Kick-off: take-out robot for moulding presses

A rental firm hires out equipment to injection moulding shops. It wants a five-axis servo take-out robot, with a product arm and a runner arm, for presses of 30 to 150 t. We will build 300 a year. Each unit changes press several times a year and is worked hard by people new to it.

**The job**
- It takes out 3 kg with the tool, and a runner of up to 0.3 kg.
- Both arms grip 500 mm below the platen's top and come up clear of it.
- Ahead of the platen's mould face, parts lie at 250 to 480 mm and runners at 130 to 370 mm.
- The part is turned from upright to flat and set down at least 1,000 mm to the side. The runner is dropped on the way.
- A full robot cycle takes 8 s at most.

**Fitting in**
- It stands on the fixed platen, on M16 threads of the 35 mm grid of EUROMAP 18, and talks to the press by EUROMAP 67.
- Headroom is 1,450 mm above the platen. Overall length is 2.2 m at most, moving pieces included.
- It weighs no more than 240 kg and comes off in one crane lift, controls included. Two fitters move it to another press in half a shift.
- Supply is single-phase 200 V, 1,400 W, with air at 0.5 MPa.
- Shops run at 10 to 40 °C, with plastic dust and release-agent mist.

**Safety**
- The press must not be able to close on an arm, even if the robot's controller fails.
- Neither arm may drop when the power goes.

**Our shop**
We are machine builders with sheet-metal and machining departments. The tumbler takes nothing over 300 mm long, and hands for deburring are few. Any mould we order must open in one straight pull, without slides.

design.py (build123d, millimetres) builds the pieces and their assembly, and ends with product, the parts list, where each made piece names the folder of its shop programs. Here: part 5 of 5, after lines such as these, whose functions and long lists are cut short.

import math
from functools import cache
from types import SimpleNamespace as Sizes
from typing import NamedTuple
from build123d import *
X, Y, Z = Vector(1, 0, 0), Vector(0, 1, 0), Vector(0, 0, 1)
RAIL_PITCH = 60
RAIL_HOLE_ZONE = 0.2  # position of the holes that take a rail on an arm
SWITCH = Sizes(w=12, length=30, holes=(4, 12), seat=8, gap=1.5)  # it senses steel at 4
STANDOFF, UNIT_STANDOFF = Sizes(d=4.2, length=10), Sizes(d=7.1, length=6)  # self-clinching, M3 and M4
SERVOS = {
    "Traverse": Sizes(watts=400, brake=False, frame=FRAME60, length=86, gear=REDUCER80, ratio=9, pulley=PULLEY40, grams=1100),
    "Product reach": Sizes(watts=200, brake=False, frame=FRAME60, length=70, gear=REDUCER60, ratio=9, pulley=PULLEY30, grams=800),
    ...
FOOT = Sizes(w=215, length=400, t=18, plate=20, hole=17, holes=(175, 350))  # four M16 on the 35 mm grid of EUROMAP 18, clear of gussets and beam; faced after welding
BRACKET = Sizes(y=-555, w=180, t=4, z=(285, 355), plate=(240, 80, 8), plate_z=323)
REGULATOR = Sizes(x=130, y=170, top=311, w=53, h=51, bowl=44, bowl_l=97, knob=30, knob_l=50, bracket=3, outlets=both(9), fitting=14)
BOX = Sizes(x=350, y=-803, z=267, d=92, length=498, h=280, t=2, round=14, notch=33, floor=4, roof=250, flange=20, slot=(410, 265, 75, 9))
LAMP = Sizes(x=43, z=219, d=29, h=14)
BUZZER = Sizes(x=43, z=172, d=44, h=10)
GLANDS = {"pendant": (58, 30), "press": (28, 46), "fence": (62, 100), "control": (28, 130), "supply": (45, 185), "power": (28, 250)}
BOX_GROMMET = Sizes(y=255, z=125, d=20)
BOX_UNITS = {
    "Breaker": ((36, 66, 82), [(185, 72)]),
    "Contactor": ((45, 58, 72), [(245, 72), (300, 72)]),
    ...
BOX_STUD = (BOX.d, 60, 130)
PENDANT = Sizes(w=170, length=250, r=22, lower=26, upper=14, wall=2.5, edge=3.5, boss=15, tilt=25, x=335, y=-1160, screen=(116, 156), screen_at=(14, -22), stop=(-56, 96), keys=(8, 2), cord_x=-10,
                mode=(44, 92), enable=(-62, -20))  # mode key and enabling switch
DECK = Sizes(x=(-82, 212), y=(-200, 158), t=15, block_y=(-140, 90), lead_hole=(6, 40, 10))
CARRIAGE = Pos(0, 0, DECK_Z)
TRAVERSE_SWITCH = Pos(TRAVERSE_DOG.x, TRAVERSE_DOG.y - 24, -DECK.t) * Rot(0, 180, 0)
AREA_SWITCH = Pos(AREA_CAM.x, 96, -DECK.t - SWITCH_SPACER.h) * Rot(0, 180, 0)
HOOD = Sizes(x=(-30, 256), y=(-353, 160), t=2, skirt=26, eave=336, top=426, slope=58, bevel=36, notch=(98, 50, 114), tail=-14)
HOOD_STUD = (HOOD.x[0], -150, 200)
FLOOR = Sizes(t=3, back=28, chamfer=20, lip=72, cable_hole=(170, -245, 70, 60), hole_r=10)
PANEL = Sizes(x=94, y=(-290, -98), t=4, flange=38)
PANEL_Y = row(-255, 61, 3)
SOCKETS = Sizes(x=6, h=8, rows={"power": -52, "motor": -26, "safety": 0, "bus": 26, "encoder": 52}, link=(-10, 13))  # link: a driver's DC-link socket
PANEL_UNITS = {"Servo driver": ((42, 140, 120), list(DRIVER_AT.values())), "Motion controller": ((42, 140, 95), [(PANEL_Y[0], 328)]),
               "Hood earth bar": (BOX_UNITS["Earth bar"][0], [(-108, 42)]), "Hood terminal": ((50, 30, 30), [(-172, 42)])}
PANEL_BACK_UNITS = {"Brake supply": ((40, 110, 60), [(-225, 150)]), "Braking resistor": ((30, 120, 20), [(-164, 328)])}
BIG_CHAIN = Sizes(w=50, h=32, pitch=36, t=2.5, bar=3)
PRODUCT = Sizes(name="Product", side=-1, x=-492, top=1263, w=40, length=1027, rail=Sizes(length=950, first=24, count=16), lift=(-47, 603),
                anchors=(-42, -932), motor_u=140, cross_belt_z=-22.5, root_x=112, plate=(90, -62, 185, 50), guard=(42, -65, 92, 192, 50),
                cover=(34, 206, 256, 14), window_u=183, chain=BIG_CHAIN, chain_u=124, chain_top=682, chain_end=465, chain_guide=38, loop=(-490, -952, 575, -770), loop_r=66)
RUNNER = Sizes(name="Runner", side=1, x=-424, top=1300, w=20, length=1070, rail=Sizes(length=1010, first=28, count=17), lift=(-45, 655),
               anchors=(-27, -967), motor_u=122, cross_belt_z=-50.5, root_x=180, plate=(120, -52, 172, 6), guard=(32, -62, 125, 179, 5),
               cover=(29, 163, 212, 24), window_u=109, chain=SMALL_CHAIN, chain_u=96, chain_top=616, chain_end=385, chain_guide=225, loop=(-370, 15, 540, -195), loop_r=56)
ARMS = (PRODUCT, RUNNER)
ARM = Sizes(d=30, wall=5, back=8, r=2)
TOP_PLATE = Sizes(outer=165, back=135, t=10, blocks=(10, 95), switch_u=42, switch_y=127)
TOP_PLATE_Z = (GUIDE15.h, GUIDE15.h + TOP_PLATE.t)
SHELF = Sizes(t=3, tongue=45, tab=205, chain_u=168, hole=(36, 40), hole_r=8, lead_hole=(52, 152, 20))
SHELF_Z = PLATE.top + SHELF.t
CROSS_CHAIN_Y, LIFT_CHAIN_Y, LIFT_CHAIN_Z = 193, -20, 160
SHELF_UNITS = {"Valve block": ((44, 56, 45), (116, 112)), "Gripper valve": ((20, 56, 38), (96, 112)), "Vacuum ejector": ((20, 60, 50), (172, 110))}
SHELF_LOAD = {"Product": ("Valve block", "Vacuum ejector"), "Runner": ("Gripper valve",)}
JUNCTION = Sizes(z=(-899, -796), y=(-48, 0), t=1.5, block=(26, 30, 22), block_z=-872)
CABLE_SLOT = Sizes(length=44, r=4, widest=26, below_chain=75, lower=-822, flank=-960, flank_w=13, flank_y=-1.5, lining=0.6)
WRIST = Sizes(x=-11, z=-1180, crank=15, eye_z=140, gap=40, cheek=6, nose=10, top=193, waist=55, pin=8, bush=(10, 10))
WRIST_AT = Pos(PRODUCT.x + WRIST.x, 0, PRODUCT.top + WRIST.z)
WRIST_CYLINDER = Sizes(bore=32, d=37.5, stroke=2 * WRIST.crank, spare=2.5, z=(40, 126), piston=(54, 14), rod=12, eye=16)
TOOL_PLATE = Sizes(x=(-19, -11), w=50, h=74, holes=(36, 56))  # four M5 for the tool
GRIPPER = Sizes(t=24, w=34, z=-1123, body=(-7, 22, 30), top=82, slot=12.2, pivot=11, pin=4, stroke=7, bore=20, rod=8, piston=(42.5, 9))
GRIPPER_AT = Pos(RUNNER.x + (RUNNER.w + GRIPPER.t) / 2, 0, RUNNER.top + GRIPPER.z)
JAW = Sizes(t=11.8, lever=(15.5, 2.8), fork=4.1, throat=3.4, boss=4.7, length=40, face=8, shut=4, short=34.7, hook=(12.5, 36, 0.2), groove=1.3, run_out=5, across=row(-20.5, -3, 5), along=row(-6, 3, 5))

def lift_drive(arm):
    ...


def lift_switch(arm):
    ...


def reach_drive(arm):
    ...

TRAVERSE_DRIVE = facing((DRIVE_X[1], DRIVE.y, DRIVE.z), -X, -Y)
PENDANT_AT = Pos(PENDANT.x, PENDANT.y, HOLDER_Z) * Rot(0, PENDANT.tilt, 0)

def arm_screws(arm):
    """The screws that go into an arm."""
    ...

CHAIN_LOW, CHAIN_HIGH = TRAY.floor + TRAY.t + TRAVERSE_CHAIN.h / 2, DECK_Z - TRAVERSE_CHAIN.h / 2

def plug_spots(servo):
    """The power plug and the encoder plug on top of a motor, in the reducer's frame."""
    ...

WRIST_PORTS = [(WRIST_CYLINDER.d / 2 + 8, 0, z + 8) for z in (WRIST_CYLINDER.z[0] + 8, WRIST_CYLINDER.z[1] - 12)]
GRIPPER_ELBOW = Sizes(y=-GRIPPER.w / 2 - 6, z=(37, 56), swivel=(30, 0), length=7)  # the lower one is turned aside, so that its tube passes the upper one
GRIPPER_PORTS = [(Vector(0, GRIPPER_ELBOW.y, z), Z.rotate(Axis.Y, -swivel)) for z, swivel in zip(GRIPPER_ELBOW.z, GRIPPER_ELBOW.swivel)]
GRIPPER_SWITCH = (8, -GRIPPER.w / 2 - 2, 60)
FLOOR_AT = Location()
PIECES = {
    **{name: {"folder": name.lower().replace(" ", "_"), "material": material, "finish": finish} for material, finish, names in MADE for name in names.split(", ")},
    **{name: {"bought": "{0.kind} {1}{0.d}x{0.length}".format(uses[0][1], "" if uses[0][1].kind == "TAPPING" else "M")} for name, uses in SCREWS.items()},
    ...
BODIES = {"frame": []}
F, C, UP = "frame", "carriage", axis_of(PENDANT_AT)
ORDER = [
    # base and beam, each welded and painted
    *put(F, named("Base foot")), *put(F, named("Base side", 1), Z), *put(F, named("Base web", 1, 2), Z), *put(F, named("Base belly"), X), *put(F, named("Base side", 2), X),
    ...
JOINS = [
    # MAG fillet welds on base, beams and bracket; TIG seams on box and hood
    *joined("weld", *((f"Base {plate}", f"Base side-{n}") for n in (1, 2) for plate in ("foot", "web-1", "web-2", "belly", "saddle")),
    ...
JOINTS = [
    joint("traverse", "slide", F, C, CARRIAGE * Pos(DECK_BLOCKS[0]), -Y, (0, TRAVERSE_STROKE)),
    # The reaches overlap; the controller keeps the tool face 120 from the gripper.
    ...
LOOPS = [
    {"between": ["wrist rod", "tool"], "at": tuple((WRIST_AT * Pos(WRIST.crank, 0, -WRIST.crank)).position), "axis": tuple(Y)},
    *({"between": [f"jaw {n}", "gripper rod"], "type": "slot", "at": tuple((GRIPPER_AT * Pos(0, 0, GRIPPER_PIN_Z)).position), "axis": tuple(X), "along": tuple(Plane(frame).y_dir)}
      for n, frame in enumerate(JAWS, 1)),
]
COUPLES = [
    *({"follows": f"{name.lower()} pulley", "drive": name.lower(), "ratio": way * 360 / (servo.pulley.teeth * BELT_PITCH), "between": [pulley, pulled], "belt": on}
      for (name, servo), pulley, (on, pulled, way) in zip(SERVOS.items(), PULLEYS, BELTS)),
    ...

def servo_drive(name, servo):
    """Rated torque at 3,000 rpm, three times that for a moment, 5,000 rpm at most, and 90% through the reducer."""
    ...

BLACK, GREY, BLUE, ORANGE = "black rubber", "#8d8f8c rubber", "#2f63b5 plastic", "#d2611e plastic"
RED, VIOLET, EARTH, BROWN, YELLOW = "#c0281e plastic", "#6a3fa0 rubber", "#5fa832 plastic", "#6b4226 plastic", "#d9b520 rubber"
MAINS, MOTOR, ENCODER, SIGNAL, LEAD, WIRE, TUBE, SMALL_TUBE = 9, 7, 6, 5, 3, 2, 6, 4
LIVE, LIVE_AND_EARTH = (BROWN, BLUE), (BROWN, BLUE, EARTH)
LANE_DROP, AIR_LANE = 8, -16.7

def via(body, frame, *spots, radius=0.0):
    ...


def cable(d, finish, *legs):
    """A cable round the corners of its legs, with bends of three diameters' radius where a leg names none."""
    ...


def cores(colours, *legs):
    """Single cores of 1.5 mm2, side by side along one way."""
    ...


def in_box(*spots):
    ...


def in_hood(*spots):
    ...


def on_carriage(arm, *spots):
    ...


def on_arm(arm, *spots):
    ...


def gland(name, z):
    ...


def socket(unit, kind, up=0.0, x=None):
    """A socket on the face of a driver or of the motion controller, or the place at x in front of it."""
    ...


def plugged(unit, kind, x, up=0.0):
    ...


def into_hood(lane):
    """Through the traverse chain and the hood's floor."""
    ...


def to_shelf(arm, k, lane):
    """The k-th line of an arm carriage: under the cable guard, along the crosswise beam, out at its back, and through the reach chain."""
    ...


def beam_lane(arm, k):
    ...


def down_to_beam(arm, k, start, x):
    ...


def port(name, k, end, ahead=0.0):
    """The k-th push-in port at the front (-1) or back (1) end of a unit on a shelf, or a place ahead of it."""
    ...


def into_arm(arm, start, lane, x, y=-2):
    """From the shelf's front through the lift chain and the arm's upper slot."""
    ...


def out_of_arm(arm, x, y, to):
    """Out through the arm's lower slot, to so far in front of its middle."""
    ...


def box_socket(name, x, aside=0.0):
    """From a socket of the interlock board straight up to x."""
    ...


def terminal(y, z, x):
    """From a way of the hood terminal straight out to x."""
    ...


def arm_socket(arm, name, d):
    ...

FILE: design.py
def box_cables():
    breaker, (second, first), earth, noise, supply, relays = (BOX_UNITS[name][1] for name in BOX_UNITS)
    (breaker_y, _), (earth_y, earth_z), (filter_y, _), (supply_y, _) = breaker[0], earth[0], noise[0], supply[0]
    floor, (_, stud_y, stud_z), way_out = MAINS / 2 - BOX.z, BOX_STUD, (BOX_GROMMET.y, BOX_GROMMET.z)
    cord = [(PENDANT.cord_x, y, PENDANT.lower) for y in (PENDANT.length / 2 + 60, PENDANT.screen_at[1] + PENDANT.screen[1] / 2 + 5)]
    bar_x, lug_x = UNIT_STANDOFF.length + BOX_UNITS["Earth bar"][0][2], BOX.d - BOX.t - LEAD
    channel = ((255, BRACKET.y, 320), (232, -480, 375), (222, -425, 371), (169, -420, CHAIN_LOW))
    return [
        cable(MAINS, BLACK, in_box((100, 520, floor), gland("supply", floor), gland("supply", 39))),
        cable(LEAD, EARTH, in_box(gland("supply", 36), (40, 160, 28), (34, earth_y, 30), (bar_x, earth_y, earth_z - 4))),
        cable(LEAD, EARTH, in_box(gland("power", 36), (16, 220, 22), (16, earth_y + 23, 22), (32, earth_y + 23, earth_z), (32, earth_y, earth_z), (bar_x, earth_y, earth_z))),
        cable(LEAD, EARTH, in_box((lug_x, stud_y, stud_z - 4), (lug_x, stud_y, stud_z - 30), (50, earth_y, earth_z + 4), (bar_x, earth_y, earth_z + 4))),
        cable(MAINS, BLACK, box_socket("press", 52), in_box(gland("press", 85), gland("press", -70), (10, 60, floor), (60, 520, floor))),
        cable(MAINS, GREY, box_socket("pendant", 58), in_box(gland("pendant", 110), gland("pendant", -70)), via(F, PENDANT_AT, *cord)),
        cable(SIGNAL, BLACK, box_socket("fence", 40), in_box(gland("fence", 100), gland("fence", SIGNAL / 2 - BOX.z), (80, 520, SIGNAL / 2 - BOX.z))),
        cable(MOTOR, BLACK, box_socket("control", 72), in_box((72, GLANDS["control"][1], 95), gland("control", 50), gland("control", -62)), via(F, FLOOR_AT, (280, -600, 220), (180, -600, CHAIN_LOW)), into_hood(10),
              in_hood((274, FLOOR.cable_hole[1], 42)), plugged("Motion controller", "power", 274)[::-1]),
        cable(ENCODER, BLACK, box_socket("hood", 66), in_box((66, *way_out), (-40, *way_out)), via(F, FLOOR_AT, *channel), into_hood(-1), terminal(-18, 0, 169)[::-1]),
        cable(MAINS, BLACK, in_box(gland("power", 43), gland("power", -62)), via(F, FLOOR_AT, (194, BOX.y + GLANDS["power"][1], CHAIN_LOW)), into_hood(24),
              in_hood(socket("Runner reach", "power", -56, 258)), plugged("Runner reach", "power", 258)[::-1]),
        *cores(LIVE, in_box((56, breaker_y, 105), (56, breaker_y, 117), (56, filter_y - 12, 117), (18, filter_y - 12, 132), (18, filter_y - 12, 110))),
        *cores(LIVE, in_box((18, filter_y, 40), (18, filter_y, 20), (30, first[0], 20), (30, first[0], 43))),
        *cores(LIVE, in_box((44, first[0] - 12, 101), (44, first[0] - 12, 113), (44, second[0] + 12, 113), (44, second[0] + 12, 101))),
        *cores(LIVE, in_box((18, filter_y + 25, 80), (18, filter_y + 42, 80), (18, filter_y + 42, 170), (18, supply_y + 65, 170))),
        cable(SMALL_TUBE, BLUE, box_socket("supply", 36), in_box((30, supply_y - 95, 205), (30, supply_y - 65, 205))),
        *(cable(SMALL_TUBE, BLUE, box_socket("contactors", 32, aside), in_box((30, y - 10, z), (30, y - 10, 101))) for (y, _), z, aside in ((second, 122, 4), (first, 131, -4))),
        *(cable(ENCODER, YELLOW, box_socket(name, 54), in_box((48, y, z), (48, y, 105))) for name, (y, _), z in zip(("stop relay", "guard relay"), relays, (150, 190))),
        *(cable(WIRE, colour, box_socket(name, device.x + 3 * side, 1.25 * side), in_box((device.x + 3 * side, behind + 14, device.z), (device.x + 3 * side, behind, device.z)))
          for name, device, behind in (("lamp", LAMP, 40), ("buzzer", BUZZER, 30)) for colour, side in ((RED, -1), (BLUE, 1))),
        cable(8, ORANGE, via(F, Pos(REGULATOR.x + REGULATOR.w / 2 + REGULATOR.fitting, REGULATOR.y, 0), (0, 0, AIR_Z), (28, 0, AIR_Z), (28, 0, 4), (40, 110, 4))),
    ]


def pendant_cables():
    """The leads of stop button, mode key and enabling switch end on the plugs of the processor card."""
    (stop_x, stop_y), (mode_x, mode_y), (enable_x, enable_y), (x, y) = PENDANT.stop, PENDANT.mode, PENDANT.enable, PENDANT.screen_at
    ways = ([(stop_x + 10, stop_y, 16), (-20, stop_y, 16), (-20, y + 60, 23)], [(mode_x, mode_y - 10, 16), (mode_x, y + 75, 23), (mode_x, y + 60, 23)], [(enable_x + 10, enable_y, 19), (x - 40, enable_y, 23)])
    return [cable(SMALL_TUBE, RED, via(F, PENDANT_AT, *way)) for way in ways]

def hood_cables():
    loop = ("Runner reach", "Product reach", "Traverse", "Product lift", "Runner lift", "Motion controller")
    back, (supply_y, supply_z), (resistor_y, resistor_z) = PANEL.x - 10, *(places[0] for _, places in PANEL_BACK_UNITS.values())
    lines = [core for a, b in zip(loop, loop[1:-1]) for core in cores(LIVE_AND_EARTH, plugged(a, "power", 246, 5), plugged(b, "power", 246, -5)[::-1])]
    lines += [core for a, b in zip(loop, loop[1:-1]) for core in cores((RED, BLACK), plugged(a, "link", 253, 4), plugged(b, "link", 253, -4)[::-1])]
    lines += [cable(SMALL_TUBE, YELLOW, plugged(a, "safety", 240, 4), plugged(b, "safety", 240, -4)[::-1]) for a, b in zip(loop, loop[1:-1])]
    lines += [cable(SMALL_TUBE, VIOLET, plugged(a, "bus", 240, 4), plugged(b, "bus", 240, -4)[::-1]) for a, b in zip(loop, loop[1:])]
    for k, (d, kind) in enumerate(((MOTOR, "motor"), (ENCODER, "encoder"))):
        x = 254 + 10 * k
        for name, frame in (("Traverse", TRAVERSE_DRIVE), *((f"{a.name} reach", reach_drive(a)) for a in ARMS)):
            plug = Vector(plug_spots(SERVOS[name])[k])
            away = (frame * Pos(plug + Y * (40 + 12 * k))).position
            lines.append(cable(d, BLACK, via(C, CARRIAGE * frame, plug), in_hood(away, (x, away.Y, away.Z)), plugged(name, kind, x)[::-1]))
    around, switch = PANEL.y[0] - 14, (TRAVERSE_SWITCH * Pos(0, 0, SWITCH.w / 2)).position
    area, (hole_x, hole_y, _) = (AREA_SWITCH * Pos(0, 0, SWITCH.w / 2)).position, DECK.lead_hole
    (_, _, depth), [(bar_y, bar_z)] = PANEL_UNITS["Hood earth bar"]
    bar_x, lug_x, (_, stud_y, stud_z) = PANEL.x + PANEL.t + depth, HOOD.x[0] + HOOD.t + LEAD, HOOD_STUD
    return [
        *lines,
        cable(LEAD, EARTH, plugged("Runner reach", "power", 238, -7), in_hood(socket("Runner reach", "power", -42, 238), (bar_x + 25, bar_y, bar_z - 4), (bar_x, bar_y, bar_z - 4))),
        cable(LEAD, EARTH, in_hood((lug_x, stud_y, stud_z - 4), (lug_x, stud_y, 160), (60, -90, 160), (bar_x + 15, -90, 160), (bar_x + 15, bar_y + 3, 110), (bar_x + 15, bar_y, bar_z + 4), (bar_x, bar_y, bar_z + 4))),
        *cores(LIVE, plugged("Runner reach", "power", 240, -6), in_hood((240, around, 76), (back, around, 76), (back, supply_y, 76), (back, supply_y, supply_z - 55))),
        cable(SMALL_TUBE, BLUE, in_hood((back, supply_y, supply_z + 55), (back, supply_y, 238), (back, around, 238), (240, around, 238)), plugged("Runner lift", "motor", 240, -6)[::-1]),
        cable(SMALL_TUBE, BLUE, plugged("Runner lift", "motor", 240, 6), plugged("Product lift", "motor", 240, 6)[::-1]),
        *cores((GREY, GREY), in_hood((back, resistor_y, resistor_z - 60), (back, resistor_y, 238), (back, PANEL.y[1] + 14, 238), (240, PANEL.y[1] + 14, 238)), plugged("Traverse", "motor", 240, 6)[::-1]),
        cable(LEAD, BLACK, in_hood(switch, (-22, 16, switch.Z), (-22, 16, 100), (232, 16, 100), (232, -80, 405), (232, PANEL_Y[0] + SOCKETS.x, 405)), plugged("Motion controller", "encoder", 232, 6)[::-1]),
        cable(LEAD, BLACK, in_hood(area, (area.X, area.Y - 18, area.Z), (hole_x, hole_y, area.Z), (hole_x, hole_y, 55), (48, hole_y, 55), (70, 12, 30), (205, 0, 14), (205, -120, 20)), terminal(20, 0, 205)[::-1]),
        cable(SMALL_TUBE, YELLOW, terminal(-9, 0, 236), in_hood((236, -226, 60), (238, -226, 146)), plugged("Runner reach", "safety", 240, -4)[::-1]),
        cable(MOTOR, GREY, terminal(0, 0, 266), in_hood((266, -215, 120), (266, -215, 250)), plugged("Motion controller", "motor", 266)[::-1]),
    ]


def arm_cables(arm):
    n, first = f"{arm.name} lift", arm is PRODUCT
    valve, level, x = SHELF_LOAD[arm.name][0], SHELF_Z + BIG_CHAIN.h / 2, 254 if first else 264
    lines = []
    for k, (d, kind) in enumerate(((MOTOR, "motor"), (ENCODER, "encoder"))):
        plug = (lift_drive(arm) * Pos(plug_spots(SERVOS[n])[k])).position
        lines.append(cable(d, BLACK, plugged(n, kind, x), down_to_beam(arm, k, socket(n, kind)[2], x), to_shelf(arm, k, plug.Y - CROSS_CHAIN_Y),
                           on_carriage(arm, (arm.motor_u, plug.Y, level), (arm.motor_u, plug.Y, plug.Z))))
    air, outlet, inlet = -12 if first else -24, REGULATOR.x + REGULATOR.outlets[first], port(valve, 1 + first, 1)
    lane_y, lane_z = beam_lane(arm, 3)
    (hole_u, hole_y, _), start, reach = SHELF.lead_hole, lift_switch(arm) * Pos(0, 0, 3), TOP_PLATE.switch_u + SWITCH.length
    switch_u, switch_y, switch_z = abs(start.position.X), TOP_PLATE.switch_y, TOP_PLATE_Z[0] - SWITCH.w / 2
    valve_u = SHELF_UNITS[valve][1][0] - SHELF_UNITS[valve][0][0] / 2
    return [
        *lines,
        cable(SIGNAL, BLACK, terminal(8 if first else 14, 0, 246), down_to_beam(arm, 2, 54 if first else 47, 246), to_shelf(arm, 2, 0), on_carriage(arm, (110, CROSS_CHAIN_Y, level), arm_socket(arm, "I/O cable", SIGNAL))),
        cable(TUBE, BLUE, via(F, FLOOR_AT, (outlet, REGULATOR.y - REGULATOR.w / 2 - REGULATOR.fitting, AIR_Z), (outlet, 60, AIR_Z), (170 + air, -300, CHAIN_LOW)), into_hood(air),
              in_hood((250 + air, FLOOR.cable_hole[1], 42), (250 + air, lane_y, lane_z - LANE_DROP)), to_shelf(arm, 3, AIR_LANE),
              on_carriage(arm, (SHELF.chain_u - 8, CROSS_CHAIN_Y + AIR_LANE, level), (inlet[0], CROSS_CHAIN_Y + AIR_LANE, inlet[2]), inlet)),
        cable(LEAD, BLACK, on_carriage(arm, (reach, switch_y, switch_z), (reach + 11, switch_y, switch_z), (reach + 11, hole_y, switch_z), (hole_u + 4, hole_y, 90), (hole_u + 4, hole_y, level + 2),
                                       arm_socket(arm, "reach switch", LEAD))),
        cable(LEAD, BLACK, on_carriage(arm, *((u, start.position.Y, z) for u, z in ((switch_u, start.position.Z), (switch_u, -72), (76, -60), (76, 66), (44, 100))), (44, 100, 100),
                                       (hole_u - 4, hole_y, 100), (hole_u - 4, hole_y, level + 2), arm_socket(arm, "arm-up switch", LEAD))),
        cable(SIGNAL, GREY, on_carriage(arm, arm_socket(arm, "valves", SIGNAL), (66, 150, level + 6), (66, 122, level), (valve_u, 122, level))),
    ]


def signal_lead(arm):
    """From the arm board, between the cover's wall and the valves, to the cover's window."""
    level = SHELF_Z + BIG_CHAIN.h / 2
    return on_carriage(arm, arm_socket(arm, "arm cable", SMALL_TUBE), (64, 135, level), (64, 92, level), (82, 66, level))


def wrist_cables():
    arm, top, mouth = PRODUCT, JUNCTION.block_z + JUNCTION.block[1] / 2, -ARM.d / 2 - 9
    barrel, wall = WRIST_AT * Pos(WRIST.crank, 0, 0), PRODUCT.w / 2 - ARM.wall / 2
    lines = []
    for k, (x, _, z) in enumerate(WRIST_PORTS):
        y, side = (-5, 2)[k], x + WRIST.x + WRIST.crank
        detour = [] if k else [(x, -11, WRIST_PORTS[1][2] + 30), (x, -11, z + 40)]
        lines.append(cable(SMALL_TUBE, BLACK, on_carriage(arm, port("Valve block", k, -1), port("Valve block", k, -1, 16)), into_arm(arm, port("Valve block", k, -1)[0], -6 * (k + 1), 2.5 + 4 * k, y),
                           on_arm(arm, (2.5 + 4 * k, y, CABLE_SLOT.flank + wall - 2.5 - 4 * k), (side, y, CABLE_SLOT.flank + wall - side)), via("wrist cylinder", barrel, *detour, (x, 0, z + 16), (x, 0, z))))
    reed = -WRIST_CYLINDER.d / 2 - 2
    return [
        *lines,
        cable(SMALL_TUBE, BLUE, on_carriage(arm, port("Valve block", 3, 1), port("Valve block", 3, 1, 14), port("Vacuum ejector", 0, 1, 12), port("Vacuum ejector", 0, 1))),
        cable(LEAD, GREY, on_carriage(arm, (138, 122, SHELF_Z + 16), (162, 122, SHELF_Z + 16))),
        cable(SMALL_TUBE, BLACK, on_carriage(arm, port("Valve block", 2, -1), port("Valve block", 2, -1, 16)), into_arm(arm, port("Valve block", 2, -1)[0], -17, 10.4, -5), out_of_arm(arm, 10.4, -5, mouth), on_arm(arm, (10.4, mouth, top))),
        cable(TUBE, BLUE, on_carriage(arm, port("Vacuum ejector", 0, -1), port("Vacuum ejector", 0, -1, 16)), into_arm(arm, 140, 2, -7), out_of_arm(arm, -7, -2, mouth), on_arm(arm, (-7, mouth, top))),
        cable(SMALL_TUBE, BLACK, signal_lead(arm), into_arm(arm, 92, 10, -1.5), out_of_arm(arm, -1.5, -2, mouth), on_arm(arm, (-1.5, mouth - 1, top))),
        cable(LEAD, BLACK, on_arm(arm, (-8, mouth, top - JUNCTION.block[1]), (-8, mouth, -915), (-26, mouth, -945), (-26, mouth, -985), (-26, 0, -1015)), via("wrist cylinder", barrel, (-30, 0, 135), (reed, 0, 114), (reed, 0, 100))),
    ]


def gripper_cables():
    arm, body, front = RUNNER, "runner arm", GRIPPER_ELBOW.y
    lines = []
    for k, (knee, way) in enumerate(GRIPPER_PORTS):
        lane, bend = (-2.3, 2.3)[k], knee + way * (18, 37)[k]
        detour = [] if k else [(bend.X, front, GRIPPER.top + 10)]
        lines.append(cable(SMALL_TUBE, BLACK, on_carriage(arm, port("Gripper valve", k, -1), port("Gripper valve", k, -1, 16)), into_arm(arm, port("Gripper valve", k, -1)[0], 6 * k - 6, lane, -3),
                           out_of_arm(arm, lane, -3, front), on_arm(arm, (lane, front, -960)), via(body, GRIPPER_AT, *detour, bend, knee + way * GRIPPER_ELBOW.length)))
    x, y, z = GRIPPER_SWITCH
    return [*lines, cable(LEAD, BLACK, signal_lead(arm), into_arm(arm, 86, 6, 0, 2), out_of_arm(arm, 0, 2, front - 4), on_arm(arm, (0, front - 4, -950)), via(body, GRIPPER_AT, (x, y - 0.5, z + 30), (x, y, z)))]


def arm_tolerances(arm):
    """The rail's holes are drilled and tapped in one set-up, from the first of them."""
    spots = [(x, ARM.d / 2 - 1, z) for x, _, z in arm_screws(arm).rail.spots]
    return {"general": "ISO 2768-mK", "datums": [(0, ARM.d / 2, spots[0][2] - RAIL_PITCH / 2), spots[0], (arm.w / 2, 0, -arm.length / 2)],
            "features": [{"at": spot, "position": RAIL_HOLE_ZONE} for spot in spots]}


AIR_Z = REGULATOR.top - REGULATOR.h / 2
CABLES = [*box_cables(), *pendant_cables(), *hood_cables(), *arm_cables(PRODUCT), *arm_cables(RUNNER), *wrist_cables(), *gripper_cables()]

if __name__ == "__main__":
    product = {
        "name": "Five-axis servo take-out robot",
        "yearly": 300,
        "pieces": PIECES,
        "bodies": BODIES,
        "joins": JOINS,
        "joints": JOINTS,
        "stops": [{"joint": "wrist", "at": angle, "between": [f"Wrist stop screw-{n}", "Wrist stop pin-1"]} for n, angle in ((1, 0), (2, 90))],
        "loops": LOOPS,
        "couples": COUPLES,
        "drives": [*(servo_drive(name, servo) for name, servo in SERVOS.items()),
                   {"joint": "wrist", "by": ["Wrist cylinder-1", "Wrist rod-1"], "rated": 5.0, "peak": 5.0, "speed": 225},
                   {"joint": "gripper", "by": ["Gripper cylinder-1", "Gripper rod-1"], "rated": 130, "peak": 130, "speed": 70}],
        "tools": [{"on": "Tool plate-1", "at": tuple((WRIST_AT * Pos(TOOL_PLATE.x[0], 0, 0)).position), "payload_kg": 3},
                  {"on": "Gripper body-1", "at": tuple((GRIPPER_AT * Pos(0, 0, JAW.across[2])).position), "payload_kg": 0.3}],
        "cables": CABLES,
        "order": ORDER,
        # One cycle: down into the mould, grip, back and up, traverse out and flip, drop the runner, set the part down, return once the mould is open.
        "show": [{"move": {"product lift": 330, "runner lift": 330, "gripper": GRIPPER.stroke}, "seconds": 0.7},
                 {"move": {"product reach": 110, "runner reach": -110}, "seconds": 0.5},
                 {"move": {"gripper": 0}, "seconds": 0.2},
                 {"move": {"product reach": 0, "runner reach": -20}, "seconds": 0.4},
                 {"move": {"product lift": 0, "runner lift": 0}, "seconds": 0.6},
                 {"move": {"traverse": 700, "wrist": 90}, "seconds": 1.1},
                 {"move": {"gripper": GRIPPER.stroke}, "seconds": 0.2},
                 {"move": {"traverse": 900, "product lift": 300}, "seconds": 0.7},
                 {"move": {"product lift": 0, "gripper": 0}, "seconds": 0.5},
                 {"move": {"traverse": 0, "wrist": 0, "runner reach": 0}, "seconds": 1.2}],
        "stands": False,
        "mounted": ["Base foot-1", "Pendant holder-1"],
        "part_of": "injection moulding machine",
        "edge": [-1, 0, FOOT.w / 2],
        "tolerances": {f"{a.name} arm": arm_tolerances(a) for a in ARMS},
        "spec": {"grams": 217000, "volts": 200, "watts": 1400},
    }
